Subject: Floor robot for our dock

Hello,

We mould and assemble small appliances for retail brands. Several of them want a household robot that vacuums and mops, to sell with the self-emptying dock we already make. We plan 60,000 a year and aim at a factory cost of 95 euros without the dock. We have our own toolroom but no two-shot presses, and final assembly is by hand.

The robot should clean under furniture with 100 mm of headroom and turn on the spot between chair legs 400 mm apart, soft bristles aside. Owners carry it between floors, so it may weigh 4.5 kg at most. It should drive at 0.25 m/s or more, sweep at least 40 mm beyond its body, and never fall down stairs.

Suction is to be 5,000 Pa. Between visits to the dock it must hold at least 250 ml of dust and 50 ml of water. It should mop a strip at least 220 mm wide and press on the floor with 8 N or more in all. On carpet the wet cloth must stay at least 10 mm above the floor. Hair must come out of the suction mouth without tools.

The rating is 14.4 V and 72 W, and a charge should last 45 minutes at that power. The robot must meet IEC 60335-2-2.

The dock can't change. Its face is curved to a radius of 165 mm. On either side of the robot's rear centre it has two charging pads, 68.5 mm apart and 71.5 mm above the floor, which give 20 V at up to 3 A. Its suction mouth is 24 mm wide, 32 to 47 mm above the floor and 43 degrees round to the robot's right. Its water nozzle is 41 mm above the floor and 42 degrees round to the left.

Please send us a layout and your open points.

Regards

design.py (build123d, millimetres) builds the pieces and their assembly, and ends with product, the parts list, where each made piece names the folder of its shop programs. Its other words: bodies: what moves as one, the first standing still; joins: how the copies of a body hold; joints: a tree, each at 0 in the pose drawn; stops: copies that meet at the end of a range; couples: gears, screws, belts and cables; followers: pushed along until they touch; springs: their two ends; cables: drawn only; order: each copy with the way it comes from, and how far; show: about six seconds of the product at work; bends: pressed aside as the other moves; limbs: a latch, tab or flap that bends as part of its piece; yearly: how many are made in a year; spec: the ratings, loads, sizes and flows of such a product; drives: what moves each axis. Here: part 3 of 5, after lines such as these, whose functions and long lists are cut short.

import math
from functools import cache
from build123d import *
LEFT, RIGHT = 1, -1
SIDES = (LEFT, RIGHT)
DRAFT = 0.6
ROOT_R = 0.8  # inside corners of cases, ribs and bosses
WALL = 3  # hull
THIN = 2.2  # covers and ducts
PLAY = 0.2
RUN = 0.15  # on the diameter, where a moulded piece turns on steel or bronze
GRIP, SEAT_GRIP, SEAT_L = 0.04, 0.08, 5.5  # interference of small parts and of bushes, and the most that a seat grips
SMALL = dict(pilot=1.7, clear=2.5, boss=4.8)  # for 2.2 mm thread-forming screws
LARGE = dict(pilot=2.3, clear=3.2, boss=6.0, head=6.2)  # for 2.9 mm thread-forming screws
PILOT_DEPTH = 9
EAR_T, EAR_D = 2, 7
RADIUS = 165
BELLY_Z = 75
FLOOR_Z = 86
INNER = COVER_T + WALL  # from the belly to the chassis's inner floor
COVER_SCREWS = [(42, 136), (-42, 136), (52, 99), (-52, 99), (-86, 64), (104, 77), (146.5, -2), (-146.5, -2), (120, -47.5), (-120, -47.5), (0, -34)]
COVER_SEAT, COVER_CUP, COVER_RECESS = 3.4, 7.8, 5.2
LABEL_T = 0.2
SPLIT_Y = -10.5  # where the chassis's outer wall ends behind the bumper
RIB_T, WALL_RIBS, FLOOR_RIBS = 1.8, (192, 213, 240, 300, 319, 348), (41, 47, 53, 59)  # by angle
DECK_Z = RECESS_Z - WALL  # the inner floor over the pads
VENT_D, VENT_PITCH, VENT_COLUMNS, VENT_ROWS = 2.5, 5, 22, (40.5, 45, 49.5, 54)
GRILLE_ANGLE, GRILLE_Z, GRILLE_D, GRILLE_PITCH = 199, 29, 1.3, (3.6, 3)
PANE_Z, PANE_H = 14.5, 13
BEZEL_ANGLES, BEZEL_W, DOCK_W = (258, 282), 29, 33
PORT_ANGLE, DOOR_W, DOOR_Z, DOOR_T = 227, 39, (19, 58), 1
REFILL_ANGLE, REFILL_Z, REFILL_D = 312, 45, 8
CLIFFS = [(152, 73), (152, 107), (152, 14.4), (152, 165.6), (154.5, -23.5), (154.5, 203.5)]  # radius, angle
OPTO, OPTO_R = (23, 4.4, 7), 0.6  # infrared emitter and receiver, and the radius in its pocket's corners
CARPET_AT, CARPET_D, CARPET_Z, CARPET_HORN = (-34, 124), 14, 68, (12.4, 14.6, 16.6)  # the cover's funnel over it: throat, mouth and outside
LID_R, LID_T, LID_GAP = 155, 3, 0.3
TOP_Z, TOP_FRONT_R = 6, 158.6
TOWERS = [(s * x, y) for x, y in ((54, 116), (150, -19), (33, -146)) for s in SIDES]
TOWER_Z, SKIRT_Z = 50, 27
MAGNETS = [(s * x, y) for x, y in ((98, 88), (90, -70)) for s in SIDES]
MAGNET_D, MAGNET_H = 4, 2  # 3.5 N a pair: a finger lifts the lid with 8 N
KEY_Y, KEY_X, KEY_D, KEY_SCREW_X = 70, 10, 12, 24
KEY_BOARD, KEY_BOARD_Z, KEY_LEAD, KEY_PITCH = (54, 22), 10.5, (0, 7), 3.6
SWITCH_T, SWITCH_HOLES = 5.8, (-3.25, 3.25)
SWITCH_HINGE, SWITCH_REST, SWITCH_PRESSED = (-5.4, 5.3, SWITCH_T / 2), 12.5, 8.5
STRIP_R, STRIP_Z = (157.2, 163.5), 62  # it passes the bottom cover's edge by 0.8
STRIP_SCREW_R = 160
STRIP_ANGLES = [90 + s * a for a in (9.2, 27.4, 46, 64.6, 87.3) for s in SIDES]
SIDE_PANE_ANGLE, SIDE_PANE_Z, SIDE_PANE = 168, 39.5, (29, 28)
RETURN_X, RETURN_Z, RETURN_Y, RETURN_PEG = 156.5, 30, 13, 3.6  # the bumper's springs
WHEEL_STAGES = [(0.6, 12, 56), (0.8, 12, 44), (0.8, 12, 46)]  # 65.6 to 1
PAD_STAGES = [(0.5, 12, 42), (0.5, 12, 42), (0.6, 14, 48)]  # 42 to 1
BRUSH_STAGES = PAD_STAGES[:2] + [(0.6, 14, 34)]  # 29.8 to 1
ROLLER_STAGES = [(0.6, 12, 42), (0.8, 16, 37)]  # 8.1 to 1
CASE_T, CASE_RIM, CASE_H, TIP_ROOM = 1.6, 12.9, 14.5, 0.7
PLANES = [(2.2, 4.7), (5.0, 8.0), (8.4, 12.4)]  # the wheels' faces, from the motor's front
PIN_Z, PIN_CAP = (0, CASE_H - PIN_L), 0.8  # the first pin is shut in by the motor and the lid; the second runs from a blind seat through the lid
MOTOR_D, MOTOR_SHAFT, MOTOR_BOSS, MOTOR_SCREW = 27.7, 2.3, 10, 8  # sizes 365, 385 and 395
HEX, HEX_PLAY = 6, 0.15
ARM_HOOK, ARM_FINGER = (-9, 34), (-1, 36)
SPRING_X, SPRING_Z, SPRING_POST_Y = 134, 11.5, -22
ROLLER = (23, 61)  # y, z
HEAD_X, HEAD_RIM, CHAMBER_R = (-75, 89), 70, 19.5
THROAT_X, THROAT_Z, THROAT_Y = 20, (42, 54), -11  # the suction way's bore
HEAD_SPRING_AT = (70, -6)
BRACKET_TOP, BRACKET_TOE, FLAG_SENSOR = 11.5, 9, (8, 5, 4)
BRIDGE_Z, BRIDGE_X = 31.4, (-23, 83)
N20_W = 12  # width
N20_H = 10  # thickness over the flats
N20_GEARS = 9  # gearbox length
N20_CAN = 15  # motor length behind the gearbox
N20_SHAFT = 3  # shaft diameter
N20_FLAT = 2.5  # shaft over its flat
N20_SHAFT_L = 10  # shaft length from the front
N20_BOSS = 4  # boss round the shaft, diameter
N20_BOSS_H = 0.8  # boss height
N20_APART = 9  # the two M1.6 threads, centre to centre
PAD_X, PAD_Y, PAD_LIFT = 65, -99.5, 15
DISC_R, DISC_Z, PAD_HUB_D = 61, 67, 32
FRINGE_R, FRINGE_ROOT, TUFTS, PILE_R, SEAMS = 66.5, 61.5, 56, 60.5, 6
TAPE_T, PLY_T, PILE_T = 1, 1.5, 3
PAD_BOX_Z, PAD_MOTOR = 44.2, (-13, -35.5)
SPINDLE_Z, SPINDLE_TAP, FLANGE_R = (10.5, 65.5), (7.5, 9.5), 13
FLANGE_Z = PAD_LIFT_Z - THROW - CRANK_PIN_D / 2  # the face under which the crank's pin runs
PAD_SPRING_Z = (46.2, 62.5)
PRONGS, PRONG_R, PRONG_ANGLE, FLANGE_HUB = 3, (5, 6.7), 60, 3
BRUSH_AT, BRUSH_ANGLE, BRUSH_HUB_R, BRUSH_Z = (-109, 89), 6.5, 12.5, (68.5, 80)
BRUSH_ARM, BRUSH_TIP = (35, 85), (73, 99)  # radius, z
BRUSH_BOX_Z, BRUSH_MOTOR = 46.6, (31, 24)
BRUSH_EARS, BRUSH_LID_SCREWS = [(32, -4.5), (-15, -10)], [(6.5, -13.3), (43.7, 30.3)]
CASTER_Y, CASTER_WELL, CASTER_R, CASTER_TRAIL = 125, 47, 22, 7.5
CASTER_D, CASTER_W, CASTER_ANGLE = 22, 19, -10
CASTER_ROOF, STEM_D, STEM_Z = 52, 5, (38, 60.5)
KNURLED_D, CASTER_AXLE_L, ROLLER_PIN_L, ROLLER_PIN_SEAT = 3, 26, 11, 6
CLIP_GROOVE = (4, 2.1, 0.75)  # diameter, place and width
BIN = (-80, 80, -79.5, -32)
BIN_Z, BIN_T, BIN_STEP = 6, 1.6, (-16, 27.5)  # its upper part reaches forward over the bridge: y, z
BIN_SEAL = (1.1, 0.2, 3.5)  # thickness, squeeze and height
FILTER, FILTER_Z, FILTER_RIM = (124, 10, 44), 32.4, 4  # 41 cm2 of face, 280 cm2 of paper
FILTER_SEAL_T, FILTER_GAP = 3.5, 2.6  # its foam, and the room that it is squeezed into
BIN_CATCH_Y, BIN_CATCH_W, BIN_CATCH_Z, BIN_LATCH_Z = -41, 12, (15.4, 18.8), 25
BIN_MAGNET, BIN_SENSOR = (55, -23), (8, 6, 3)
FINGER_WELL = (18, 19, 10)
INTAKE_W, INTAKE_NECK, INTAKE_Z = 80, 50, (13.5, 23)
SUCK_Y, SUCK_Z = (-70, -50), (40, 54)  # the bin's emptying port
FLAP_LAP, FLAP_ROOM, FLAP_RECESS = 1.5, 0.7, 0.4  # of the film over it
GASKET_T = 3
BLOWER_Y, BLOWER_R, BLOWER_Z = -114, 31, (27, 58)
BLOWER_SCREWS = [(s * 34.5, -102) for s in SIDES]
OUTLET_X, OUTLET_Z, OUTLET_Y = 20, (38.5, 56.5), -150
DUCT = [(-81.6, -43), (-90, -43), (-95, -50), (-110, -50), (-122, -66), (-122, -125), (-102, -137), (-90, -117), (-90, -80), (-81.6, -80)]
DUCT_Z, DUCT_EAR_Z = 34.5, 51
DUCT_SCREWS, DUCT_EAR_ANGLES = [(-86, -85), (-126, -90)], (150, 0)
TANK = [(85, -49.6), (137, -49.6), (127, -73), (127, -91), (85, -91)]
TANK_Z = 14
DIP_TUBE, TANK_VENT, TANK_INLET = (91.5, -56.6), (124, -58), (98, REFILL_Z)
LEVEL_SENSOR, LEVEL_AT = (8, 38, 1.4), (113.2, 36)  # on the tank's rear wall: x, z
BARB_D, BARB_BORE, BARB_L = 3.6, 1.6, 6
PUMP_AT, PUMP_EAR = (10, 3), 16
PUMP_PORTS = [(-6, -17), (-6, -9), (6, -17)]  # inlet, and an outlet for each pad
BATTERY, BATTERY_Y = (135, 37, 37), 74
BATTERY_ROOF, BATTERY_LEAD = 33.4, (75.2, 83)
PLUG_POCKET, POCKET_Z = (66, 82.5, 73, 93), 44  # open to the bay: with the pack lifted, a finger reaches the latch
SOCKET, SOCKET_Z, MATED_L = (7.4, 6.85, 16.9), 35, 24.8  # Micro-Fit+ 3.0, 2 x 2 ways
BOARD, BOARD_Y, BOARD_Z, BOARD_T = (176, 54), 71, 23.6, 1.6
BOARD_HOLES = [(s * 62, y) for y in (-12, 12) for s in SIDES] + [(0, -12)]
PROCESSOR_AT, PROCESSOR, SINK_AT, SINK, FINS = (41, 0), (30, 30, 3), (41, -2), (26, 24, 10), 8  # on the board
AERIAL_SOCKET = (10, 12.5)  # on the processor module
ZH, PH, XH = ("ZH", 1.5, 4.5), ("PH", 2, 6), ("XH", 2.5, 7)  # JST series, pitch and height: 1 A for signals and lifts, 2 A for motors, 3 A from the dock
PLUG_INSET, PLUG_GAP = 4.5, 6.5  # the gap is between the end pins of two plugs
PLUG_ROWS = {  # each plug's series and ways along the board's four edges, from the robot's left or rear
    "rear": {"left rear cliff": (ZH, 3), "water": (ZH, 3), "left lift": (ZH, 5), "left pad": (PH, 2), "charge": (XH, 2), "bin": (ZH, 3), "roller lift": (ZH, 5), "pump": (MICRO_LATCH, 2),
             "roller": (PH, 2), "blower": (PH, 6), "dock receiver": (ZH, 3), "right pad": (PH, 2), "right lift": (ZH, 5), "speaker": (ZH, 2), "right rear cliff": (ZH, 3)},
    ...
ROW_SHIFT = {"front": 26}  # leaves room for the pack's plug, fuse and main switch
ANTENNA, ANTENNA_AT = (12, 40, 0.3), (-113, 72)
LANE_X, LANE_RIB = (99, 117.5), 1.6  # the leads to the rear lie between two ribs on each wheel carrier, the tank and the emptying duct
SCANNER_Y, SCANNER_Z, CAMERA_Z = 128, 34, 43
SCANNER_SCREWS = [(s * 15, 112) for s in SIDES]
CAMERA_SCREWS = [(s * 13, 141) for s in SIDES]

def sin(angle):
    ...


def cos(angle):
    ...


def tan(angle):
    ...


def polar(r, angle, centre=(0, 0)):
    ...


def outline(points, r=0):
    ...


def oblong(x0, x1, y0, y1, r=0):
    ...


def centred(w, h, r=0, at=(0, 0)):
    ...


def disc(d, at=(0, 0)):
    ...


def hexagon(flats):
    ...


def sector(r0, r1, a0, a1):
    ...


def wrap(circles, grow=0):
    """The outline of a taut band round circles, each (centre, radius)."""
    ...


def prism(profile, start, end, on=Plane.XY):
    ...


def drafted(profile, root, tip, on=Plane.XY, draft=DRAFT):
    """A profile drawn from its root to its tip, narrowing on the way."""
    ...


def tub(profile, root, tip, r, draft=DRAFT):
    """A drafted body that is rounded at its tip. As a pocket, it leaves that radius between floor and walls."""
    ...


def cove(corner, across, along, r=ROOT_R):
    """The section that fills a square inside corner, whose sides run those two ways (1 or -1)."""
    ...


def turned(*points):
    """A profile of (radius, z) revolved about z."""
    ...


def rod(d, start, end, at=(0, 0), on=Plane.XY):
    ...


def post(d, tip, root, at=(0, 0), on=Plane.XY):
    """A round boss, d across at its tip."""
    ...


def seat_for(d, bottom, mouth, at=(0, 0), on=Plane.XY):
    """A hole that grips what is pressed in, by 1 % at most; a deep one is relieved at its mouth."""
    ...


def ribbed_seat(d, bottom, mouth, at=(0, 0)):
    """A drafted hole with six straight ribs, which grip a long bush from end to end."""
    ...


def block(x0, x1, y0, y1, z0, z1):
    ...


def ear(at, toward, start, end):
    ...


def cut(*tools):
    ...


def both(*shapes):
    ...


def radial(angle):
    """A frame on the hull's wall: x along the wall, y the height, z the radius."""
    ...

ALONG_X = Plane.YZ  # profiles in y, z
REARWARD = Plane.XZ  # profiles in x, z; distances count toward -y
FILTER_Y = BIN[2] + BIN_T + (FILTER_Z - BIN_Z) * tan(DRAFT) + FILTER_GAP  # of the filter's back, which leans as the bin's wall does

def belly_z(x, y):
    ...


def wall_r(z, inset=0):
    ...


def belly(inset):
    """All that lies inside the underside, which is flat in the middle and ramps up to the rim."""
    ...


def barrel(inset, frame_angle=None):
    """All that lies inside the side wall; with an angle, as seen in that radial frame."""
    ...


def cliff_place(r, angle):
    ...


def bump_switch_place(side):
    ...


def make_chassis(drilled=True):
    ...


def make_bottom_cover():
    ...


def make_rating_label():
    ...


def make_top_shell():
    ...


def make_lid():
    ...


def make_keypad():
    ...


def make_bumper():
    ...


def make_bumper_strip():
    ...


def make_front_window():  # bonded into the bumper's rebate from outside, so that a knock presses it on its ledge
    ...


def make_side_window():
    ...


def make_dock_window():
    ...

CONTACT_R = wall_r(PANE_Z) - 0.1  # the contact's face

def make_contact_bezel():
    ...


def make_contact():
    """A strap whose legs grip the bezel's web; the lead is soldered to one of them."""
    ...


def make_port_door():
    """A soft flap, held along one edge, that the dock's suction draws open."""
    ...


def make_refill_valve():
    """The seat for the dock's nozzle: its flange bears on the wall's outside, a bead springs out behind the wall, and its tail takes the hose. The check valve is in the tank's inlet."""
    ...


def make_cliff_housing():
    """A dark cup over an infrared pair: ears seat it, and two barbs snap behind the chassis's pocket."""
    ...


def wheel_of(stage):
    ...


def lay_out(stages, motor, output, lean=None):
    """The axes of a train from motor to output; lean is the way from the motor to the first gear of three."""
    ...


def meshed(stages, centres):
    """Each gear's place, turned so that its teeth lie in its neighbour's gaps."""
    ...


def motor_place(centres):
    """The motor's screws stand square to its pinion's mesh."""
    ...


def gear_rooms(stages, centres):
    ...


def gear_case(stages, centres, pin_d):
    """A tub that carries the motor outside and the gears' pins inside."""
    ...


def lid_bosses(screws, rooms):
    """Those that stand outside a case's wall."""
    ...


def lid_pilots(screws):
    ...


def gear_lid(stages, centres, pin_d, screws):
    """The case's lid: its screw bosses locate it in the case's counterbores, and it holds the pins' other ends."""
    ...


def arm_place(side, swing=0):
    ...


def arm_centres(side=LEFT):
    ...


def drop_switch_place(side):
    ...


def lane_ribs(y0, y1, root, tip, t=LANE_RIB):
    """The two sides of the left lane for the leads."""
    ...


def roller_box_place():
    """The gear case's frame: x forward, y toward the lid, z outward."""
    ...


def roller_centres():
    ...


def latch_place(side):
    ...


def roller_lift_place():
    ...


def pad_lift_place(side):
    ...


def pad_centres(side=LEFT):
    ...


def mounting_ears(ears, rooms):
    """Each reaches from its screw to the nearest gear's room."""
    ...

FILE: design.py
def prong_plans(play):
    half = PRONG_ANGLE / 2 + math.degrees(play / PRONG_R[1])
    return [sector(PRONG_R[0] - play, PRONG_R[1] + play, a - half, a + half) for a in range(0, 360, 360 // PRONGS)]


def make_spindle_gear():  # its round bore guides the spindle, its prongs turn the flange, and the spring lies in its lower end
    seat, end = (z - PAD_BOX_Z for z in PAD_SPRING_Z)
    top = FLANGE_Z + FLANGE_HUB + PAD_LIFT + 0.5 - PAD_BOX_Z
    upper, lower = ((d - RUN) / 2 for d in (14, 12))
    with BuildPart() as gear:
        add([prism(wheel_of(PAD_STAGES[2]), *PLANES[2]),
             turned((0, top), (upper - 0.17, top), (upper, CASE_T + 0.1), (7.33, CASE_T + 0.1), (7.4, PLANES[2][0]), (6.8, PLANES[2][0]),
                    (6.8, CASE_RIM - PLAY), (lower, CASE_RIM - PLAY), (lower - 0.06, end - 0.5), (0, end - 0.5))])
        cut(post(HEX / cos(30) + HEX_PLAY, top, seat + 1), post(8.8, seat + 0.9, end))
        add([drafted(plan, top, FLANGE_Z - 3.5 - PAD_BOX_Z, draft=0.5) for plan in prong_plans(0)])
    return gear.part


def make_spindle():  # hexagon bar, tapped M3 at both ends
    length, (thread, depth) = SPINDLE_Z[1] - SPINDLE_Z[0], SPINDLE_TAP
    with BuildPart() as spindle:
        extrude(hexagon(HEX), length)
        for end, way in ((0, 1), (length, -1)):
            cut(turned((0, end), (1.5, end), (1.5, end + way * thread), (1.25, end + way * thread), (1.25, end + way * depth), (0, end + way * (depth + 0.75))))
    return spindle.part


def make_spindle_flange():  # it turns the spindle, and the crank lifts the spindle by it
    with BuildPart() as flange:
        add([rod(2 * FLANGE_R, FLANGE_Z - 3, FLANGE_Z), post(2 * PRONG_R[0] - 0.5, FLANGE_Z + FLANGE_HUB, FLANGE_Z)])
        cut(prism(hexagon(HEX + 0.05), SPINDLE_Z[0], FLANGE_Z + FLANGE_HUB), rod(3.4, 0, FLANGE_Z), *(prism(plan, 0, FLANGE_Z) for plan in prong_plans(PLAY)))
    return flange.part


def make_pad_disc():
    under, hub = DISC_Z - 2.8, DISC_Z + 4.5
    with BuildPart() as holder:
        with BuildSketch(Plane.XZ) as section:
            Polygon((0, PAD_SPRING_Z[1]), (6, PAD_SPRING_Z[1]), (6.1, hub - 2), (PAD_HUB_D / 2 - 2.1, hub - 2), (PAD_HUB_D / 2 - 2, under), (DISC_R - 1.8, under), (DISC_R - 1.7, under - 1),
                    (DISC_R - 0.1, under - 1), (DISC_R, DISC_Z), (PAD_HUB_D / 2, DISC_Z), (PAD_HUB_D / 2 - 0.1, hub), (0, hub), align=None)
            fillet(section.vertices().group_by(Axis.Y)[-1].sort_by(Axis.X)[-1], 1)
        revolve(axis=Axis.Z)
        with PolarLocations(0, 6):
            add(block(PAD_HUB_D / 2, DISC_R - 1, -0.7, 0.7, under - 1, under + 0.5))
            cut(prism(sector(26, 33, 9, 51), 60, 70))  # the water drips through these
        cut(prism(hexagon(HEX + 0.05), 60, SPINDLE_Z[1]), rod(3.4, 60, hub), post(8.6, SPINDLE_Z[1] + 2, hub))
    return holder.part


def make_hook_tape():
    with BuildPart() as tape:
        extrude(disc(2 * DISC_R - 2) - disc(72), TAPE_T)
    return tape.part


def tufted(root, tip, count):
    pitch = 360 / count
    return [polar(r, (k + f) * pitch) for k in range(count) for r, f in ((root, -0.27), (tip, -0.2), (tip, 0.2), (root, 0.27))]


def make_fringe_ply():
    with BuildPart() as ply:
        extrude(outline(tufted(FRINGE_ROOT, FRINGE_R, TUFTS)) - disc(PAD_HUB_D + 0.6), PLY_T)
    return ply.part


def seam_lines():
    return [(polar(22, a), polar(PILE_R - 7, a)) for a in (20 + k * 360 / SEAMS for k in range(SEAMS))]


def make_pad_pile():
    with BuildPart() as pile:
        extrude(outline(tufted(PILE_R - 2, PILE_R + 0.5, TUFTS - 8)) - disc(PAD_HUB_D + 1.6), PILE_T)
        cut(*(prism(wrap([(a, 1.5), (b, 1.5)]), 0, PILE_T) for a, b in seam_lines()))  # stitched seams
    return pile.part


# ======== side brush ========
def brush_centres():
    return lay_out(BRUSH_STAGES, BRUSH_MOTOR, (0, 0), 242)


def make_brush_gear_case():
    centres = brush_centres()
    with BuildPart() as case:
        add([gear_case(BRUSH_STAGES, centres, 2), *mounting_ears(BRUSH_EARS, gear_rooms(BRUSH_STAGES, centres)), post(5.4, PLANES[2][0] - PLAY, 1)])
        add(lid_bosses(BRUSH_LID_SCREWS, gear_rooms(BRUSH_STAGES, centres)))
        cut(seat_for(3, CASE_T, CASE_RIM), *lid_pilots(BRUSH_LID_SCREWS))
    return case.part


def make_brush_gear_lid():
    with BuildPart() as lid:
        add([gear_lid(BRUSH_STAGES, brush_centres(), 2, BRUSH_LID_SCREWS), post(15.4, CASE_RIM + 8.8, CASE_RIM + 0.5)])
        add(post(4.3, CASE_H + PIN_CAP, CASE_H, brush_centres()[2]))  # shuts the second pin in
        cut(ribbed_seat(12, CASE_RIM + 8, CASE_RIM), rod(10.8, CASE_RIM, CASE_RIM + 9))  # seat and lip for a bush 8 x 12 x 8
    return lid.part


BRUSH_SEAT = BRUSH_Z[1] - 4.4  # where the spindle ends in the hub


def make_brush_gear():
    shoulder, end = CASE_RIM + 8.6, BRUSH_SEAT - BRUSH_BOX_Z
    with BuildPart() as gear:
        add([prism(wheel_of(BRUSH_STAGES[2]), *PLANES[2]), rod(10, PLANES[2][0], CASE_RIM - 0.1), drafted(disc(8 - RUN), CASE_RIM - 0.1, shoulder), drafted(hexagon(HEX), shoulder, end)])
        cut(post(3 + RUN, end - PILOT_DEPTH - 2, PLANES[2][0]), rod(LARGE["pilot"], end - PILOT_DEPTH, end))
    return gear.part


def tuft_place():
    root, tip = Vector(BRUSH_ARM[0], 0, BRUSH_ARM[1]), Vector(BRUSH_TIP[0], 0, BRUSH_TIP[1])
    return Plane(root, z_dir=tip - root)


def brush_arm_path():
    return Edge.make_spline([Vector(*polar(5, -38), BRUSH_Z[1] - 3.9), tuft_place().origin], [Vector(cos(10), sin(10), 0.15), tuft_place().z_dir])


def make_side_brush(drilled=True):
    (base, top), r, end, path = BRUSH_Z, BRUSH_HUB_R, tuft_place(), brush_arm_path()
    root = wrap([((p.X, p.Y), 3.1) for p in (path @ 0, path @ 0.3)]) & disc(2 * r - 0.6)
    arm = Solid.make_loft([Wire.make_circle(d / 2, Plane(path @ t, x_dir=Vector(0, 0, 1).cross(path % t), z_dir=path % t)) for t, d in ((0, 6.8), (0.3, 6.4), (0.65, 5.8), (1, 5.4))])
    with BuildPart() as brush:
        with BuildSketch(Plane.XZ) as section:
            Polygon((0, base), (r, base), (r - 0.2, base + 4), (r - 5, top), (0, top), align=None)
            fillet(section.vertices().group_by(Axis.Y)[-1].sort_by(Axis.X)[-1], 2)
        revolve(axis=Axis.Z)
        with PolarLocations(0, 3, BRUSH_ANGLE):
            add([arm, prism(root, base + 2, top - 3.4)])
            if drilled:
                cut(end.location * turned((0, -5.9), (1.5, -5), (1.5, 1), (0, 1)))
        cut(turned((5.2, base), (r - 1.8, base), (r - 2, base + 3.4), (5.4, base + 4.4)), drafted(hexagon(HEX + 0.1), base, BRUSH_SEAT),
            rod(LARGE["clear"], base, top), rod(LARGE["head"], BRUSH_SEAT + 1.8, top + 1))
    return brush.part


# ======== caster ========
CASTER_AXLE = FLOOR_Z - CASTER_D / 2


def fork_holes():
    return {way: [rod(KNURLED_D - GRIP, s * CASTER_W / 2, s * (CASTER_R + 5), (CASTER_TRAIL, CASTER_AXLE), REARWARD)] for way, s in (("+Y", -1), ("-Y", 1))}


def make_caster_fork():
    base = CASTER_ROOF + 3

    def dome(inset):
        with BuildPart() as body:
            with BuildSketch(Plane.XZ) as section:
                Polygon((0, base - inset), (CASTER_R - inset, base - inset), (CASTER_R - inset - 0.3, FLOOR_Z - 5 - inset), (0, FLOOR_Z - 5 - inset), align=None)
                fillet(section.vertices().group_by(Axis.Y)[-1].sort_by(Axis.X)[-1], 14 - inset)
            revolve(axis=Axis.Z)
        return body.part

    def pocket(grow):
        plan = centred(CASTER_D + 1.6 + 2 * grow, CASTER_W + 1.2 + 2 * grow, 3 + grow, (CASTER_TRAIL, 0))
        return drafted(plan, FLOOR_Z, CASTER_AXLE - CASTER_D / 2 - 1 - grow)

    with BuildPart() as fork:
        add(dome(0) - (dome(THIN) - pocket(THIN)) - pocket(0))
        add(post(STEM_D + 4.4, CASTER_ROOF + 0.1, CASTER_AXLE - CASTER_D / 2 - 2))
        cut(rod(STEM_D - 0.05, 0, STEM_Z[1]), *(hole for slide in fork_holes().values() for hole in slide))
    return fork.part


def make_caster_roller():
    r, half = CASTER_D / 2, CASTER_W / 2
    with BuildPart() as roller:
        with BuildSketch(Plane.XZ):
            with BuildLine():
                ThreePointArc((r - 3, -half), (r, 0), (r - 3, half))
                Polyline((r - 3, half), (r - 4.6, half), (r - 4.8, 1), (3.7, 1), (3.5, half), (1.72, half), (1.6, 0), (1.72, -half), (3.5, -half), (3.7, -1), (r - 4.8, -1), (r - 4.6, -half), (r - 3, -half))
            make_face()
        revolve(axis=Axis.Z)
    return roller.part


def knurled_pin(length):
    with BuildPart() as pin:
        add(rod(KNURLED_D, 0, length))
        chamfer(pin.edges().filter_by(GeomType.CIRCLE), 0.3)
    return pin.part


def make_caster_axle():  # knurled at the end that goes in last
    return knurled_pin(CASTER_AXLE_L)


def make_roller_pin():  # knurled in the roller's core
    return knurled_pin(ROLLER_PIN_L)


def make_caster_stem():  # knurled in the fork, with a groove for a 4 mm DIN 6799 clip
    (top, end), (d, start, width) = STEM_Z, CLIP_GROOVE
    with BuildPart() as stem:
        add(rod(STEM_D, top, end))
        chamfer(stem.edges().filter_by(GeomType.CIRCLE), 0.3)
        cut(prism(disc(STEM_D + 1) - disc(d), top + start, top + start + width))
    return stem.part


# ======== air: bin, ducts and seals ========
def bin_plan(inset, front=BIN_STEP[0]):
    return oblong(BIN[0] + inset, BIN[1] - inset, BIN[2] + inset, front - inset, 4 - inset)


def bin_well(wall):
    """The opening in the top shell, with a bay for each latch."""
    return (bin_plan(-0.8 - wall) + centred(2 * (BIN[1] + 3.8 + wall), BIN_CATCH_W + 1.6 + 2 * wall, 1 + wall, (0, BIN_CATCH_Y))).face()


def bin_lean(z):
    """How far the bin's drafted wall has come in at that depth."""
    return (z - BIN_Z) * tan(DRAFT)


def bin_body(inset):
    r, step = ROOT_R + BIN_T - inset, BIN_STEP[1] - inset
    return tub(bin_plan(inset, BIN[3]), BIN_Z, DECK_Z - inset, r) + tub(bin_plan(inset), BIN_Z, step, r)


def port_plan(grow, bond=0):
    """The emptying port, grown on its three free sides; the film is bonded along the fourth."""
    return oblong(SUCK_Y[0] - grow, SUCK_Y[1] + grow, SUCK_Z[0] - grow, SUCK_Z[1] + bond, 2)


def port_wall(depth):
    """The plane that lies so far inside the bin's right wall: its x runs forward and its y is the height."""
    return Plane((BIN[0] + bin_lean(0) + depth, 0, 0), x_dir=(0, 1, 0), z_dir=(cos(DRAFT), 0, -sin(DRAFT)))


def bin_holes():
    recess = prism(port_plan(FLAP_LAP + 0.3, FLAP_BOND + 0.2), BIN[0] + 3, -120, ALONG_X) - prism(centred(300, 200), 0, 10, port_wall(FLAP_RECESS))
    return {"+Y": [prism(oblong(-THROAT_X, THROAT_X, *THROAT_Z, 2), -BIN[3] + 3, -10, REARWARD)],
            "-Y": [prism(oblong(-INTAKE_W / 2, INTAKE_W / 2, *INTAKE_Z, 2), -BIN[2] - 2.6, 120, REARWARD)],
            "-X": [prism(port_plan(0), BIN[0] + 3, -120, ALONG_X), recess]}

def make_bin():  # 300 ml beside the filter
    wall, x, (z0, z1) = BIN[2] + BIN_T, FILTER[0] / 2, BIN_CATCH_Z
    front, step = FILTER_Y + FILTER[1] + FILTER[2] / 2 * tan(DRAFT), BIN_STEP[1] - BIN_T
    floor, rail_top = DECK_Z - BIN_T, FILTER_Z - FILTER[2] / 2
    rails = [outline([(s * a, b) for a, b in ((x, wall - 0.5), (x + 2.2, wall - 0.5), (x + 2.2, front + 2.2), (x - 4, front + 2.2), (x - 4, front), (x, front))]) for s in SIDES]
    plan = (bin_plan(BIN_T + bin_lean(floor), BIN[3]) - rails).face()  # a groove at each end of the filter
    plan = plan.fillet_2d(ROOT_R + 0.1, [v for v in plan.vertices() if abs(v.X) < x + 3 and v.Y < front + 1])
    room = drafted(plan, floor, rail_top, draft=-DRAFT)
    with BuildPart() as box:
        add(bin_body(0))
        cut(bin_body(BIN_T) - block(BIN[0], BIN[1], BIN[2], BIN_CATCH_Y, rail_top, DECK_Z), room.fillet(ROOT_R, room.edges().group_by(Axis.Z)[-1]))
        add(prism(cove((BIN[3] - bin_lean(BIN_STEP[1] + 3), BIN_STEP[1]), 1, 1), BIN[0] + 4, BIN[1] - 4, ALONG_X))
        add([drafted(centred(1.6, 12, 0, (s * (x - 8), wall + 6)), DECK_Z - 1, FILTER_Z + FILTER[2] / 2 + 0.02) for s in SIDES])  # steps under the filter
        barb = outline([(BIN[1] - 0.5, z0), (BIN[1], z0), (BIN[1] + 0.9, z1 - 0.6), (BIN[1] + 0.9, z1), (BIN[1] - 0.5, z1)])
        add(both(prism(barb, -BIN_CATCH_Y - BIN_CATCH_W / 2 + 2.8, -BIN_CATCH_Y + BIN_CATCH_W / 2 - 2.8, REARWARD)))
        add(post(MAGNET_D + 2.6, step - MAGNET_H, step + 0.5, BIN_MAGNET))
        cut(rod(MAGNET_D + 0.1, step - MAGNET_H, step, BIN_MAGNET), *(hole for slide in bin_holes().values() for hole in slide))
    return box.part


def latch_eyes():
    y, half, (z0, z1) = BIN_CATCH_Y, BIN_CATCH_W / 2 - 2.5, BIN_CATCH_Z
    return both(block(BIN[1] - 0.5, 120, y - half, y + half, z0 - 0.3, z1 + 0.1))


def make_bin_lid():
    """Finger and thumb lift the bin by the bar between its wells. A latch at each end hooks over the bin's barb; 3 N at its flared tip free it."""
    x, (w, h, deep), top, (thick, squeeze, high) = BIN[1] + 0.2, FINGER_WELL, BIN_Z - BIN_T, BIN_SEAL
    wells, spigot = [(s * (w / 2 + 3.5), BIN_CATCH_Y) for s in SIDES], BIN_T + thick - squeeze
    latch = outline([(x - 1, top), (x + 1.6, top), (x + 1.45, BIN_LATCH_Z - 4), (x + 3, BIN_LATCH_Z - 0.8), (x + 3, BIN_LATCH_Z), (x + 1.9, BIN_LATCH_Z), (x + 0.15, BIN_LATCH_Z - 3.6), (x, BIN_Z), (x - 1, BIN_Z)])
    with BuildPart() as lid:
        add([prism(bin_plan(0), top, BIN_Z), drafted(bin_plan(spigot) - bin_plan(spigot + 1.2), BIN_Z, BIN_Z + high + 0.5)])
        add([tub(centred(w + 3.2, h + 3.2, 4.6, p), top + 1, top + deep + BIN_T, ROOT_R + BIN_T, draft=2) for p in wells])
        fillet([e for e in lid.edges() if abs(e.center().Z - BIN_Z) < 0.01 and abs(e.center().Y - BIN_CATCH_Y) < h and abs(e.center().X) < 2 * w], ROOT_R)
        add(both(prism(latch, -BIN_CATCH_Y - BIN_CATCH_W / 2, -BIN_CATCH_Y + BIN_CATCH_W / 2, REARWARD)))
        cut(*(tub(centred(w, h, 3, p), top, top + deep, ROOT_R, draft=2) for p in wells), *latch_eyes())
        peg = turned((0, BIN_Z - 0.5), (1.6, BIN_Z - 0.5), (1.5, 12), (0.6, 15), (0, 15))  # presses the filter's top edge onto its seal
        add([Pos(s * 50, FILTER_Y + FILTER[1] + 1.35) * peg for s in SIDES])
        add([prism(centred(1.4, 20, 0.6, (s * 50, BIN_CATCH_Y)), LID_T + 0.05, BIN_Z - 1) for s in SIDES])  # the robot's lid holds the bin down by these
    return lid.part


def make_bin_seal():
    """A band that is stretched round the lid's spigot, and squeezed by the bin's wall."""
    thick, squeeze, high = BIN_SEAL
    with BuildPart() as seal:
        extrude(bin_plan(BIN_T - squeeze) - bin_plan(BIN_T - squeeze + thick + 0.05), high)
    return seal.part


FLAP, FLAP_BOND = (2 * THROAT_X + 6, THROAT_Z[1] - THROAT_Z[0] + 8, 0.1), 4


def make_bin_flap():
    """A film inside the inlet, bonded along one edge: the air bends it open."""
    with BuildPart() as flap:
        extrude(centred(*FLAP[:2], 2), FLAP[2])
    return flap.part


PORT_FLAP = (SUCK_Y[1] - SUCK_Y[0] + 2 * FLAP_LAP, SUCK_Z[1] - SUCK_Z[0] + FLAP_LAP + FLAP_BOND, 0.15)


def make_port_flap():
    """A film over the bin's emptying port: it lies shut when the bin is carried, and only the dock's suction bends it open."""
    with BuildPart() as flap:
        extrude(centred(*PORT_FLAP[:2], 2), PORT_FLAP[2])
    return flap.part


def make_filter_seal():
    with BuildPart() as seal:
        extrude(centred(FILTER[0] - 0.4, FILTER[2], 1) - centred(FILTER[0] - 2 * FILTER_RIM - 0.4, FILTER[2] - 2 * FILTER_RIM, 2), FILTER_SEAL_T)
    return seal.part


FILTER_GASKET = (INTAKE_W, INTAKE_Z[1] - INTAKE_Z[0])
PORT_GASKET = (PORT_FLAP[0] + 2 * FLAP_ROOM, PORT_FLAP[1] - FLAP_BOND + FLAP_ROOM)
GASKET_RIM = 3
SPEAKER_D, EYE_D = 28, 32


def frame_gasket(w, h):
    with BuildPart() as gasket:
        extrude(centred(w + 2 * GASKET_RIM, h + 2 * GASKET_RIM, 3) - centred(w, h, 2), GASKET_T)
    return gasket.part


def make_filter_gasket():
    return frame_gasket(*FILTER_GASKET)


def make_port_gasket():
    return frame_gasket(*PORT_GASKET)


def ring_gasket(outer, inner, t):
    with BuildPart() as gasket:
        extrude(disc(outer) - disc(inner), t)
    return gasket.part


def make_blower_gasket():
    return ring_gasket(EYE_D + 10, EYE_D, 2)


def make_speaker_gasket():
    return ring_gasket(SPEAKER_D, SPEAKER_D - 7, 2)


INTAKE_FACE = BIN[2] - 2.1


def intake_holes():
    return {"+Z": [rod(EYE_D + 0.2, INTAKE_Z[1] - 1, 70, (0, BLOWER_Y)), *(rod(LARGE["clear"], INTAKE_Z[1], 70, p) for p in BLOWER_SCREWS)]}


def make_intake_duct():
    """Leads the filtered air from the bin to the blower's eye."""
    (x, y), (top, bottom), mouth, end = BLOWER_SCREWS[0], INTAKE_Z, -INTAKE_FACE, -BLOWER_Y + EYE_D / 2 + 7

    def funnel(wall, floor):
        rings = [(INTAKE_W / 2 + 1.3 * wall, mouth), (INTAKE_NECK / 2 + wall, -y - 5 + wall / 2), (INTAKE_NECK / 2 + wall - 0.4, end - THIN + wall)]
        return Solid.make_loft([REARWARD.offset(at).location * oblong(-half, half, top - wall + lean, bottom + floor - lean, 1.5 + 0.7 * wall).outer_wire()
                                for half, at in rings for lean in [(at - mouth) * tan(0.5)]], ruled=True)

    with BuildPart() as duct:
        add(funnel(THIN, 2.9))
        add(prism(oblong(-INTAKE_W / 2 - GASKET_RIM - 0.5, INTAKE_W / 2 + GASKET_RIM + 0.5, top - GASKET_RIM, bottom + GASKET_RIM + 0.5, 3), mouth, mouth + 1.4, REARWARD))
        add(both(drafted(oblong(INTAKE_NECK / 2 + 0.5, x + 4, bottom + 1.6, BLOWER_Z[0] + 0.18), mouth, -y + 4, REARWARD, 0.5)))
        bore = funnel(0, 0)
        cut(bore.fillet(THIN / 2, bore.edges().group_by(Axis.Y)[0]), *intake_holes()["+Z"])
    return duct.part


def make_exhaust_boot():
    """A rubber sleeve on the blower's outlet. It spreads behind all the vents, and its lip presses on the wall round them."""
    (z0, z1), wide, wall = OUTLET_Z, VENT_COLUMNS * VENT_PITCH / 2, 1.2

    def plenum(grow):
        back = [(39, OUTLET_Y - 2.6 + grow), (46, OUTLET_Y - 0.5 + grow), (wide + grow, OUTLET_Y - 0.5 + grow), (wide + grow, -RADIUS - 5)]
        return prism(outline(back + [(-x, y) for x, y in back[::-1]]), z0 - grow, z1 + grow)

    def sleeve(grow, end):
        return prism(oblong(-OUTLET_X - grow, OUTLET_X + grow, z0 - grow, z1 + grow, 2 + grow), -OUTLET_Y - 3, end, REARWARD)

    with BuildPart() as boot:
        add([plenum(wall) & barrel(WALL - 0.3), sleeve(wall, -OUTLET_Y + 2)])
        cut(plenum(0), sleeve(-0.5, -OUTLET_Y + 3))
    return boot.part


MUFFLER = (2 * OUTLET_X, OUTLET_Z[1] - OUTLET_Z[0], 3)


def make_muffler():
    with BuildPart() as foam:
        extrude(centred(*MUFFLER[:2], 2), MUFFLER[2])
    return foam.part


def duct_holes():
    return {"+X": [prism(port_plan(FLAP_LAP + FLAP_ROOM), DUCT[0][0] - 3, -40, ALONG_X)]}


def duct_room():
    return tub(Face(outline(DUCT, THIN + 1.4).outer_wire().offset_2d(-THIN)), DECK_Z, DUCT_Z + THIN, ROOT_R)


def make_emptying_duct():
    """A channel, closed by the chassis's floor, from the bin to the door in the wall."""
    with BuildPart() as duct:
        add(drafted(outline(DUCT, 2.5), DECK_Z, DUCT_Z) & barrel(WALL + 0.1) & belly(INNER + 0.05))
        cradle = drafted(oblong(LANE_X[0] - 1, LANE_X[1] + 1, -76.1, -74.3), DUCT_Z + 1, TANK_Z - THIN)
        add([rib.mirror(Plane.YZ) for rib in (*lane_ribs(-80, -70, DUCT_Z + 1, TOP_Z + 0.5, RIB_T), cradle)])
        roof = duct.faces().filter_by(Plane.XY).sort_by_distance((*DUCT_SCREWS[1], DUCT_Z - 1))[0]
        fillet([e for wire in roof.inner_wires() for e in wire.edges()], ROOT_R)
        add([ear(p, polar(6, a, p), DUCT_EAR_Z - EAR_T, DUCT_EAR_Z) for p, a in zip(DUCT_SCREWS, DUCT_EAR_ANGLES)])
        cut(duct_room(), *duct_holes()["+X"], *(rod(LARGE["clear"], 40, 60, p) for p in DUCT_SCREWS))
    return duct.part


# ======== water ========
def tank_plan(inset):
    plan = outline(TANK, 4)
    return Face(plan.outer_wire().offset_2d(-inset)) if inset else plan


def tank_holes():
    return {"-Y": [rod(BARB_D + 0.4, -TANK[-1][1] - 4, 130, TANK_INLET, REARWARD)]}


def make_tank():  # 62 ml inside
    with BuildPart() as tank:
        add(tub(tank_plan(0), TANK_Z, DECK_Z, 1.5 * THIN))
        cut(tub(tank_plan(THIN), TANK_Z, DECK_Z - THIN, THIN / 2), *tank_holes()["-Y"])
    return tank.part


OUTLET_BARB = (DIP_TUBE[0], TANK[0][1] + BARB_L, TANK_Z - THIN - 2.2)  # its tip


def tank_lid_holes():
    x, _, z = OUTLET_BARB
    return {"+Y": [rod(BARB_BORE, -DIP_TUBE[1], 0, (x, z), REARWARD)]}


def make_tank_lid():
    """Welded on; the pump draws through its dip tube, and the top shell holds the tank down by its two ribs."""
    top, (x, tip, z) = TANK_Z - THIN, OUTLET_BARB
    with BuildPart() as lid:
        add([prism(tank_plan(0), top, TANK_Z), prism(tank_plan(THIN + 0.1) - tank_plan(THIN + 1.4), TANK_Z, TANK_Z + 1.5)])
        add([post(6.6, DECK_Z - THIN - 1.5, top + 0.5, DIP_TUBE), drafted(oblong(x - 3.2, x + 3.2, DIP_TUBE[1] - 3.2, TANK[0][1]), top, z - 2.2),
             rod(BARB_D, -tip, -TANK[0][1] + 1, (x, z), REARWARD)])
        add(lane_ribs(-86, -60, top + 1, TOP_Z))
        cut(rod(1.2, 0, TANK_Z, TANK_VENT), post(3.7, z - 1, DECK_Z, DIP_TUBE), *tank_lid_holes()["+Y"])
    return lid.part


# ======== boards and springs ========
def board(size, holes, screw):
    with BuildPart() as pcb:
        extrude(centred(*size, 3), BOARD_T)
        cut(*(rod(screw["clear"], 0, BOARD_T, p) for p in holes))
    return pcb.part


def plug_places():
    """Each plug's middle on the board, its turn, its series and its ways."""
    places = {}
    for edge, row in PLUG_ROWS.items():
        spans = {name: max(series[1], ZH[1]) * (ways - 1) for name, (series, ways) in row.items()}
        along = ROW_SHIFT.get(edge, 0) + PLUG_GAP / 2 - sum(span + PLUG_GAP for span in spans.values()) / 2
        x, y = (size / 2 - PLUG_INSET for size in BOARD)
        for name, span in spans.items():
            middle = along + span / 2
            places[name] = *{"rear": (middle, -y, 0), "front": (middle, y, 0), "left": (-x, middle, 90), "right": (x, middle, 90)}[edge], *row[name]
            along += span + PLUG_GAP
    return places


def make_main_board():
    return board(BOARD, BOARD_HOLES, LARGE)


def make_key_board():
    return board(KEY_BOARD, [(s * KEY_SCREW_X, 0) for s in SIDES], SMALL)


def make_heat_sink():
    """A length of extruded comb."""
    (width, length, height), base, fin = SINK, 2.5, 1.4
    with BuildPart() as sink:
        with BuildSketch(Plane.XZ):
            Rectangle(width, base, align=(Align.CENTER, Align.MIN))
            with GridLocations((width - fin) / (FINS - 1), 0, FINS, 1):
                Rectangle(fin, height, align=(Align.CENTER, Align.MIN))
        extrude(amount=length / 2, both=True)
    return sink.part


def wheel_spring_ends(side):
    return (side * SPRING_X, SPRING_POST_Y + 2.15, SPRING_Z), (side * SPRING_X, (arm_place(LEFT) * Pos(*ARM_FINGER)).position.Y - 2.1, SPRING_Z)


SPRINGS = {  # wire, outer diameter, active coils, free and fitted length
    # 5.6 N at each wheel, so that the pads can take their 10 N. Its hooks, over the carrier's post and through the arm's lever, aren't drawn
    "wheel": dict(wire=0.7, outer=7.5, active_coils=30, free_length=42, fitted_length=round(math.dist(*wheel_spring_ends(LEFT)), 1), ends="hooks"),
    "pad": dict(wire=0.6, outer=8.4, active_coils=11, free_length=47, fitted_length=PAD_SPRING_Z[1] - PAD_SPRING_Z[0] - 0.9, ends="closed"),
    "roller": dict(wire=0.7, outer=7.5, active_coils=14, free_length=44, fitted_length=HEAD_RIM - 2 - BRIDGE_Z - EAR_T, ends="closed"),
    "bumper": dict(wire=0.4, outer=5.4, active_coils=14, free_length=29, fitted_length=RETURN_Y - SPLIT_Y, ends="closed"),
    "latch": dict(wire=0.35, outer=3.2, active_coils=12, free_length=16, fitted_length=12, ends="closed"),
}


def make_spring(kind):
    size = SPRINGS[kind]
    with BuildPart() as spring:
        extrude(disc(size["outer"]) - disc(size["outer"] - 2 * size["wire"]), size["fitted_length"])
    return spring.part


# ======== bought parts, drawn simply to their sizes ========
def pan_screw(d, length, head, height, point):
    with BuildPart() as screw:
        add(turned((0, -length), (d / 2 - point[0], -length), (d / 2, -length + point[1]), (d / 2, 0), (head / 2, 0), (head / 2, height * 0.5), (head / 3, height), (0, height)))
        cut(*(prism(centred(*arm), height * 0.45, height) for arm in ((head / 2, head / 8), (head / 8, head / 2))))
    return screw.part


@cache
def make_tapping_screw(d, length):
    return pan_screw(d, length, *{2.2: (4.2, 1.8), 2.9: (5.5, 2.4)}[d], (0.4 * d, 0.8 * d))


@cache
def make_machine_screw(d, length):  # ISO 7045
    return pan_screw(d, length, *{1.6: (3.2, 1.3), 2.5: (5, 2.1), 3: (5.6, 2.4)}[d], (0.12 * d, 0.12 * d))


@cache
def make_pin(d, length):  # ISO 2338; also a disc magnet
    with BuildPart() as pin:
        Cylinder(d / 2, length, align=(Align.CENTER, Align.CENTER, Align.MIN))
        chamfer(pin.edges().filter_by(GeomType.CIRCLE), 0.2)
    return pin.part


@cache
def make_bush(bore, outer, length):
    with BuildPart() as bush:
        extrude(disc(outer) - disc(bore + 0.03), length)
        chamfer(bush.edges().filter_by(GeomType.CIRCLE), 0.25)
    return bush.part


def make_e_clip():  # DIN 6799, 4 mm
    with BuildPart() as clip:
        extrude(disc(9) - disc(4) - outline([(0, -1.7), (6, -2.6), (6, 2.6), (0, 1.7)]), 0.7)
    return clip.part


@cache
def make_motor(length, encoder=False):
    with BuildPart() as motor:
        add(rod(MOTOR_D, 0, 5.5 - length))
        fillet(motor.edges().sort_by(Axis.Z)[-1], 0.9)
        add([rod(MOTOR_D - 1, 5.5 - length, -length), rod(MOTOR_BOSS, 0, 2), rod(MOTOR_BOSS, -length, -length - 2.5)])
        add([prism(centred(0.4, 2.8, 0, (s * 9, 0)), -length, -length - 3) for s in SIDES])
        if encoder:  # Hall board and magnet ring on the tail
            add([rod(MOTOR_D - 3, -length - 1.5, -length - 2.7), rod(14, -length - 2.7, -length - 5.5)])
        cut(rod(MOTOR_SHAFT + 0.04, -length - 6, 3), *(rod(2.5, -3, 0, (s * MOTOR_SCREW, 0)) for s in SIDES))
    return motor.part


def make_motor_shaft(length):
    """Its tail stands out of the can, and rests on an anvil while the pinion is pressed on."""
    with BuildPart() as shaft:
        add(rod(MOTOR_SHAFT, -length - 3, 12))
        chamfer(shaft.edges().sort_by(Axis.Z)[-1], 0.2)
    return shaft.part


def make_n20_motor():
    end = -N20_GEARS - N20_CAN
    top = Align.CENTER, Align.CENTER, Align.MAX
    with BuildPart() as motor:
        Box(N20_W, N20_H, 1.5, align=top)  # front plate
        with Locations((0, 0, -N20_GEARS + 1)):
            Box(N20_W, N20_H, 1, align=top)
        with Locations((N20_W / 2 - 1.1, 1.1 - N20_H / 2, -0.5), (1.1 - N20_W / 2, N20_H / 2 - 1.1, -0.5)):
            Cylinder(1, N20_GEARS - 1, align=top)  # posts between the plates
        with Locations((-1.8, -1.8, 0.8 - N20_GEARS)):
            Cylinder(2.9, 3.2, align=(Align.CENTER, Align.CENTER, Align.MIN))  # a middle gear
        Cylinder(N20_BOSS / 2, N20_BOSS_H, align=(Align.CENTER, Align.CENTER, Align.MIN))
        Cylinder(N20_SHAFT / 2 + 0.03, 4, mode=Mode.SUBTRACT)
        with Locations((-N20_APART / 2, 0, 0), (N20_APART / 2, 0, 0)):
            Cylinder(0.8, 4, mode=Mode.SUBTRACT)
        with BuildSketch(Plane.XY.offset(-N20_GEARS)):
            Circle(N20_W / 2)
            Rectangle(N20_W + 1, N20_H, mode=Mode.INTERSECT)
        extrude(amount=-N20_CAN)
        with Locations((0, 0, end)):
            Cylinder(2.5, 1, align=top)  # rear bearing
        with Locations((-4, 0, end), (4, 0, end)):
            Box(0.4, 1.8, 3, align=top)  # terminals
    return motor.part


def make_n20_shaft():
    with BuildPart() as shaft:
        with Locations((0, 0, -4.5)):
            Cylinder(N20_SHAFT / 2, N20_SHAFT_L + 4.5, align=(Align.CENTER, Align.CENTER, Align.MIN))
        with Locations((0, N20_FLAT - N20_SHAFT / 2, N20_BOSS_H + 0.2)):
            Box(N20_SHAFT, N20_SHAFT, N20_SHAFT_L, align=(Align.CENTER, Align.MIN, Align.MIN), mode=Mode.SUBTRACT)
        with BuildSketch(Plane.XY.offset(-4.5)):
            Circle(3.3)
            with PolarLocations(3.5, 22):
                Rectangle(0.9, 0.5)  # teeth of the last gear
        extrude(amount=2.8)
    return shaft.part


def make_switch():  # 13 x 6 microswitch
    with BuildPart() as case:
        add([prism(oblong(-6.4, 6.4, -1.5, 5, 0.4), 0, SWITCH_T), *(block(x - 0.25, x + 0.25, -5, -1.5, 2.3, 3.5) for x in (-5.08, 0, 5.08))])
        cut(*(rod(2, 0, SWITCH_T, (x, 0)) for x in SWITCH_HOLES), rod(1.3, 1.2, 4.6, SWITCH_HINGE[:2]))
    return case.part


def make_switch_lever():
    with BuildPart() as lever:
        add([rod(1.2, -1.6, 1.6), block(0, 10.8, -0.15, 0.15, -1.6, 1.6)])
    return lever.part


def make_opto():
    with BuildPart() as sensor:
        add(prism(centred(*OPTO[:2], OPTO_R + 0.1), -OPTO[2], 0))
        chamfer(sensor.edges().group_by(Axis.Z)[-1], OPTO_R - 0.2)
        cut(*(rod(3.2, -1, 0, (s * 6, 0)) for s in SIDES))
    return sensor.part


def make_flag_sensor():  # sees the crank when it is up
    with BuildPart() as sensor:
        add(prism(centred(*FLAG_SENSOR[:2]), 0, FLAG_SENSOR[2]))
        cut(rod(1.6, 0, 2.5), *(rod(2.4, FLAG_SENSOR[2] - 0.6, FLAG_SENSOR[2], (s * 1.8, 0)) for s in SIDES))
    return sensor.part


def make_processor():  # a soldered-down module under a shielding can, with a coaxial socket for the antenna
    (width, length, height), carrier = PROCESSOR, 1
    with BuildPart() as module:
        add([prism(centred(width, length), 0, carrier), prism(centred(*SINK[:2], 1, (SINK_AT[0] - PROCESSOR_AT[0], SINK_AT[1] - PROCESSOR_AT[1])), carrier, height)])
        add(rod(2, carrier, carrier + 1.3, AERIAL_SOCKET))
    return module.part


def make_bin_sensor():
    with BuildPart() as sensor:
        extrude(centred(*BIN_SENSOR[:2], 0.5), BIN_SENSOR[2])
    return sensor.part


def make_level_sensor():
    with BuildPart() as strip:
        extrude(centred(*LEVEL_SENSOR[:2], 1), LEVEL_SENSOR[2])
    return strip.part


def make_antenna():
    with BuildPart() as foil:
        extrude(centred(*ANTENNA[:2], 1), ANTENNA[2])
    return foil.part


def make_tank_vent():  # lets air in, but no water out
    with BuildPart() as membrane:
        extrude(disc(7), -0.2)
    return membrane.part


def make_tank_inlet():  # its duckbill, inside the tank, lets water in only, and is drawn open
    with BuildPart() as fitting:
        r = BARB_D / 2
        add(turned((0, -9), (BARB_BORE / 2 + 0.3, -9), (r + 0.15, -5), (r + 0.15, 0), (3.2, 0), (3.2, 1.2), (r, 1.2), (r, BARB_L - 2), (r + 0.3, BARB_L - 2), (r - 0.3, BARB_L), (0, BARB_L)))
        cut(rod(BARB_BORE, -9, BARB_L))
    return fitting.part


def make_carpet_sensor():
    with BuildPart() as sensor:
        add([rod(CARPET_D, -10, 0), rod(6, -13, -10)])
        chamfer(sensor.edges().sort_by(Axis.Z)[-1], 0.6)
    return sensor.part


def make_speaker():
    with BuildPart() as speaker:
        add(turned((0, -1), (SPEAKER_D / 2 - 2, 0), (SPEAKER_D / 2, 0), (SPEAKER_D / 2, -2), (8, -3), (8, -5), (0, -5)))
    return speaker.part


def make_scanner():
    ears = [(x, y - SCANNER_Y) for x, y in SCANNER_SCREWS]
    with BuildPart() as base:
        add([rod(36, -12, 0), *(ear(p, (0, 0), -EAR_T, 0) for p in ears)])
        cut(rod(8.1, -12, -6), *(rod(LARGE["clear"], -3, 1, p) for p in ears))
    return base.part


def make_scanner_head():
    with BuildPart() as head:
        add([rod(34, -25.5, -12.5), rod(8, -12.5, -6.05)])
        cut(*(rod(7, -18, -14, (s * 5, -19), REARWARD) for s in SIDES))
    return head.part


def make_camera():
    ears = [(x, y - SCANNER_Y) for x, y in CAMERA_SCREWS]
    with BuildPart() as camera:
        add([block(-16, 16, 19, 25, -6.5, 2), *(ear(p, (p[0], 20), -EAR_T - 1, -1) for p in ears)])
        add([rod(d, -25, -28, (x, -2.2), REARWARD) for x, d in ((0, 7), (-11, 4), (11, 4))])
        cut(*(rod(LARGE["clear"], -9, 1, p) for p in ears))
    return camera.part


def make_blower():
    (top, bottom), (z0, z1), end = BLOWER_Z, OUTLET_Z, BLOWER_Y - OUTLET_Y
    ears = [(x, y - BLOWER_Y) for x, y in BLOWER_SCREWS]
    with BuildPart() as blower:
        add([rod(2 * BLOWER_R, top, bottom), rod(EYE_D, top - 4, top), prism(oblong(-OUTLET_X, OUTLET_X, z0, z1, 2), 0, end, REARWARD),
             *(ear(p, (0, 0), top, top + EAR_T) for p in ears)])
        cut(rod(2 * BLOWER_R - 4, top + 2, bottom - 2), rod(EYE_D - 3, top - 5, top + 3), prism(oblong(-OUTLET_X + 1.5, OUTLET_X - 1.5, z0 + 1.5, z1 - 1.5), 0, end, REARWARD))
        add(rod(28, top + 15, bottom - 1))  # the motor
        cut(rod(3.05, top, bottom - 6), *(rod(LARGE["clear"], top - 1, top + 3, p) for p in ears))
    return blower.part


def make_impeller():
    top = BLOWER_Z[0]
    with BuildPart() as impeller:
        add([rod(48, top + 12.5, top + 14), rod(3, top + 13, BLOWER_Z[1] - 6.05)])
        with PolarLocations(0, 9):
            add(prism(outline([(10, 0), (22.5, 7), (22.2, 7.8), (9.7, 0.8)]), top + 3, top + 13))
    return impeller.part


def make_pump():
    with BuildPart() as pump:
        add([prism(centred(2 * PUMP_EAR + 7, 10, 3), -EAR_T, 0), block(-7, 7, -8, 8, -6, 0), rod(21, -28, 2, (0, -11), REARWARD), block(-10.5, 10.5, -18, -2, -21.5, -0.5)])
        add([rod(BARB_D, 18, 18 + BARB_L, p, REARWARD) for p in PUMP_PORTS])
        cut(*(rod(BARB_BORE, 16, 18 + BARB_L, p, REARWARD) for p in PUMP_PORTS))
        cut(*(rod(SMALL["clear"], -3, 1, (s * PUMP_EAR, 0)) for s in SIDES))
    return pump.part


def make_battery():  # eight 18650 cells in a sleeve
    with BuildPart() as pack:
        add(prism(centred(*BATTERY[1:], 8), -BATTERY[0] / 2, BATTERY[0] / 2, ALONG_X))
    return pack.part


def make_battery_socket():
    with BuildPart() as socket:
        add([prism(centred(*SOCKET[:2]), 0, SOCKET[2]), block(SOCKET[0] / 2, SOCKET[0] / 2 + 1, -0.7, 0.7, 12.5, 14.5)])
        seat, half = POCKET_Z - SOCKET_Z, SOCKET[1] / 2  # panel ears bear on the pocket's floor, and barbs snap behind it
        barb = outline([(half - 0.5, seat - THIN - 3), (half + 0.6, seat - THIN - 0.5), (half + 0.6, seat - THIN - 0.05), (half - 0.5, seat - THIN - 0.05)])
        add([prism(centred(4, SOCKET[1] + 6), seat, seat + 1.5), *(Rot(0, 0, a) * prism(barb, -2, 2, ALONG_X) for a in (0, 180))])
        cut(prism(centred(SOCKET[0] - 1.2, SOCKET[1] - 1.2), MATED_L - 14, SOCKET[2]))
    return socket.part


def make_battery_plug():
    with BuildPart() as plug:
        add([prism(centred(SOCKET[0] - 1.3, SOCKET[1] - 1.3), MATED_L - 14, SOCKET[2]), prism(centred(SOCKET[0], SOCKET[1] - 0.3), SOCKET[2], MATED_L)])
        add([block(SOCKET[0] / 2, SOCKET[0] / 2 + 1.3, -1.6, 1.6, 19, 20.5), block(SOCKET[0] / 2 + 1.1, SOCKET[0] / 2 + 2.1, -1.6, 1.6, 11, 24)])  # thumb latch
    return plug.part


def make_filter():
    with BuildPart() as cassette:
        Box(*FILTER)
        fillet(cassette.edges().filter_by(Axis.Z), 1.2)
        reach, face, half = FILTER[0] / 2 - FILTER_RIM - 1.5, FILTER[1] / 2, FILTER[2] / 2 - FILTER_RIM  # every second pleat is drawn, and the mesh isn't
        cut(*(prism(outline([(x - 1.3, s * (face + 0.5)), (x + 1.3, s * (face + 0.5)), (x, -s * (face - 1.5))]), -half, half)
              for k in range(47) for s, x in [(SIDES[k % 2], k * reach / 23 - reach)]))
    return cassette.part


def make_tuft():  # its bristles stand as a round root and a flat fan
    length = math.dist(BRUSH_ARM, BRUSH_TIP)
    with BuildPart() as tuft:
        add([rod(3.2, -5, 0), prism(outline([(-1.3, 0), (1.3, 0), (2.6, length), (-2.6, length)]), -0.7, 0.7, ALONG_X)])
    return tuft.part


# ======== where things lie ========
FLIP = Rot(0, 180, 0)


def up(z):
    return Pos(0, 0, z)


def head_at_top(x, y, z):
    """A screw that is driven from the lid's side, its head bearing at that point."""
    return Pos(x, y, z) * FLIP


def pad_box(side):
    return Pos(side * PAD_X, PAD_Y, PAD_BOX_Z)


def pad_turn(side):
    return Pos(side * PAD_X, PAD_Y)


class Train:
    """The places of one gear train's parts, in the robot's frame."""

    def __init__(self, frame, stages, centres):
        self.frame, self.stages = frame, stages
        self.motor = frame * motor_place(centres)
        self.gears = [frame * g for g in meshed(stages, centres)]
        self.pinion = self.gears[0] * up(PLANES[0][0])
        self.screws = [self.motor * Pos(s * MOTOR_SCREW, 0, CASE_T) for s in SIDES]
        self.pins = [g * up(z) for g, z in zip(self.gears[1:-1], PIN_Z)]
        self.axis = tuple(Plane(frame).z_dir)


arms = [Train(arm_place(s), WHEEL_STAGES, arm_centres(s)) for s in SIDES]
pads = [Train(pad_box(s), PAD_STAGES, pad_centres(s)) for s in SIDES]
brush = Train(Pos(*BRUSH_AT, BRUSH_BOX_Z), BRUSH_STAGES, brush_centres())
roller = Train(roller_box_place(), ROLLER_STAGES, roller_centres())
lifts = [pad_lift_place(LEFT), pad_lift_place(RIGHT), roller_lift_place()]
switches = [drop_switch_place(s) for s in SIDES] + [bump_switch_place(s) for s in SIDES]
levers = [at * Pos(*SWITCH_HINGE) * Rot(0, 0, SWITCH_REST - pressed) for at, pressed in zip(switches, (SWITCH_PRESSED, SWITCH_PRESSED, 0, 0))]
caster = Pos(0, CASTER_Y) * Rot(0, 0, CASTER_ANGLE)
caster_axle = caster * Pos(CASTER_TRAIL, 0, CASTER_AXLE) * Rot(90, 0, 0)
brush_hub = Pos(*BRUSH_AT) * Rot(0, 0, BRUSH_ANGLE)
roller_axis = Pos(0, *ROLLER)
bezels = [radial(a).location for a in BEZEL_ANGLES]
wall_sensors = [radial(a).location * Pos(0, z, wall_r(z, WALL + 1.6)) for a, z in ((SIDE_PANE_ANGLE, SIDE_PANE_Z), (270, PANE_Z))]
speaker = radial(GRILLE_ANGLE).location * Pos(0, GRILLE_Z, wall_r(GRILLE_Z, WALL) - 2.2)
pump = Pos(*PUMP_AT, BRIDGE_Z) * Rot(0, 0, 90)
main_board = Pos(0, BOARD_Y, BOARD_Z) * FLIP
level_sensor = Pos(LEVEL_AT[0], TANK[-1][1] + (LEVEL_AT[1] - TANK_Z) * tan(DRAFT), LEVEL_AT[1]) * Rot(90 - DRAFT, 0, 0)
tank_inlet = REARWARD.offset(-TANK[-1][1] - (REFILL_Z - TANK_Z - 3.2) * tan(DRAFT)).location * Pos(*TANK_INLET)
flap_z = sum(THROAT_Z) / 2 - 1.7
flap = Pos(0, BIN[3] - BIN_T - bin_lean(flap_z), flap_z) * Rot(90 + DRAFT, 0, 0)
filter_face = Pos(0, FILTER_Y, FILTER_Z) * Rot(-DRAFT, 0, 0)
port_flap = port_wall(FLAP_RECESS).location * Pos(sum(SUCK_Y) / 2, SUCK_Z[1] + FLAP_BOND - PORT_FLAP[1] / 2) * Rot(180, 0, 0)
battery_plug = Pos(*BATTERY_LEAD, SOCKET_Z) * Rot(0, 0, 180)
springs = {
    "wheel": [Plane(wheel_spring_ends(s)[0], z_dir=(0, 1, 0)).location for s in SIDES],
    "pad": [pad_turn(s) * up(PAD_SPRING_Z[0] + 0.9) for s in SIDES],
    "roller": [Pos(*HEAD_SPRING_AT, BRIDGE_Z + EAR_T)],
    "bumper": [Plane((s * RETURN_X, SPLIT_Y, RETURN_Z), z_dir=(0, 1, 0)).location for s in SIDES],
    "latch": [latch_place(s) * ALONG_X.location * Pos(0, HEAD_RIM + 2, -21) for s in SIDES],
}


def copies(piece, places):
    return [at * piece for at in places]


if __name__ == "__main__":
    here = Location()
    assembly = Compound(children=[
        here * make_chassis(),  # Chassis-1
        here * make_bottom_cover(),  # Bottom cover-1
        up(BELLY_Z - LABEL_T) * make_rating_label(),  # Rating label-1
        *copies(make_tapping_screw(2.2, 9.5), [Pos(*p, belly_z(*p) - COVER_SEAT) for p in COVER_SCREWS]),  # Cover screw
        here * make_top_shell(),  # Top shell-1
        *copies(make_tapping_screw(2.9, 9.5), [head_at_top(*p, TOWER_Z - EAR_T) for p in TOWERS]),  # Shell screw
        here * make_lid(),  # Lid-1
        *copies(make_pin(MAGNET_D, MAGNET_H), [Pos(*p, TOP_Z - MAGNET_H) for p in MAGNETS]),  # Lid magnet
        *copies(make_pin(MAGNET_D, MAGNET_H), [Pos(*p, TOP_Z) for p in MAGNETS]),  # Shell magnet
        Pos(*ANTENNA_AT, TOP_Z) * make_antenna(),  # Antenna-1
        Pos(0, KEY_Y) * make_keypad(),  # Keypad-1
        Pos(0, KEY_Y, KEY_BOARD_Z + BOARD_T) * FLIP * make_key_board(),  # Key board-1
        *copies(make_tapping_screw(2.2, 6.5), [Pos(s * KEY_SCREW_X, KEY_Y, KEY_BOARD_Z + BOARD_T) for s in SIDES]),  # Key screw
        here * make_bumper(),  # Bumper-1
        here * make_bumper_strip(),  # Bumper strip-1
        *copies(make_tapping_screw(2.2, 9.5), [Pos(*polar(STRIP_SCREW_R, a), STRIP_Z - 2.1) for a in STRIP_ANGLES]),  # Strip screw
        *copies(make_spring("bumper"), springs["bumper"]),  # Bumper spring
        radial(90).location * make_front_window(),  # Front window-1
        radial(SIDE_PANE_ANGLE).location * make_side_window(),  # Side window-1
        radial(270).location * make_dock_window(),  # Dock window-1
        *copies(make_opto(), wall_sensors),  # Wall sensor
        *copies(make_contact_bezel(), bezels),  # Contact bezel

        *copies(make_contact(), [at * Pos(0, PANE_Z, CONTACT_R) for at in bezels]),  # Charging contact
        radial(PORT_ANGLE).location * make_port_door(),  # Port door-1
        radial(REFILL_ANGLE).location * Pos(0, REFILL_Z) * make_refill_valve(),  # Refill valve-1
        *copies(make_cliff_housing(), [cliff_place(*c) for c in CLIFFS]),  # Cliff housing
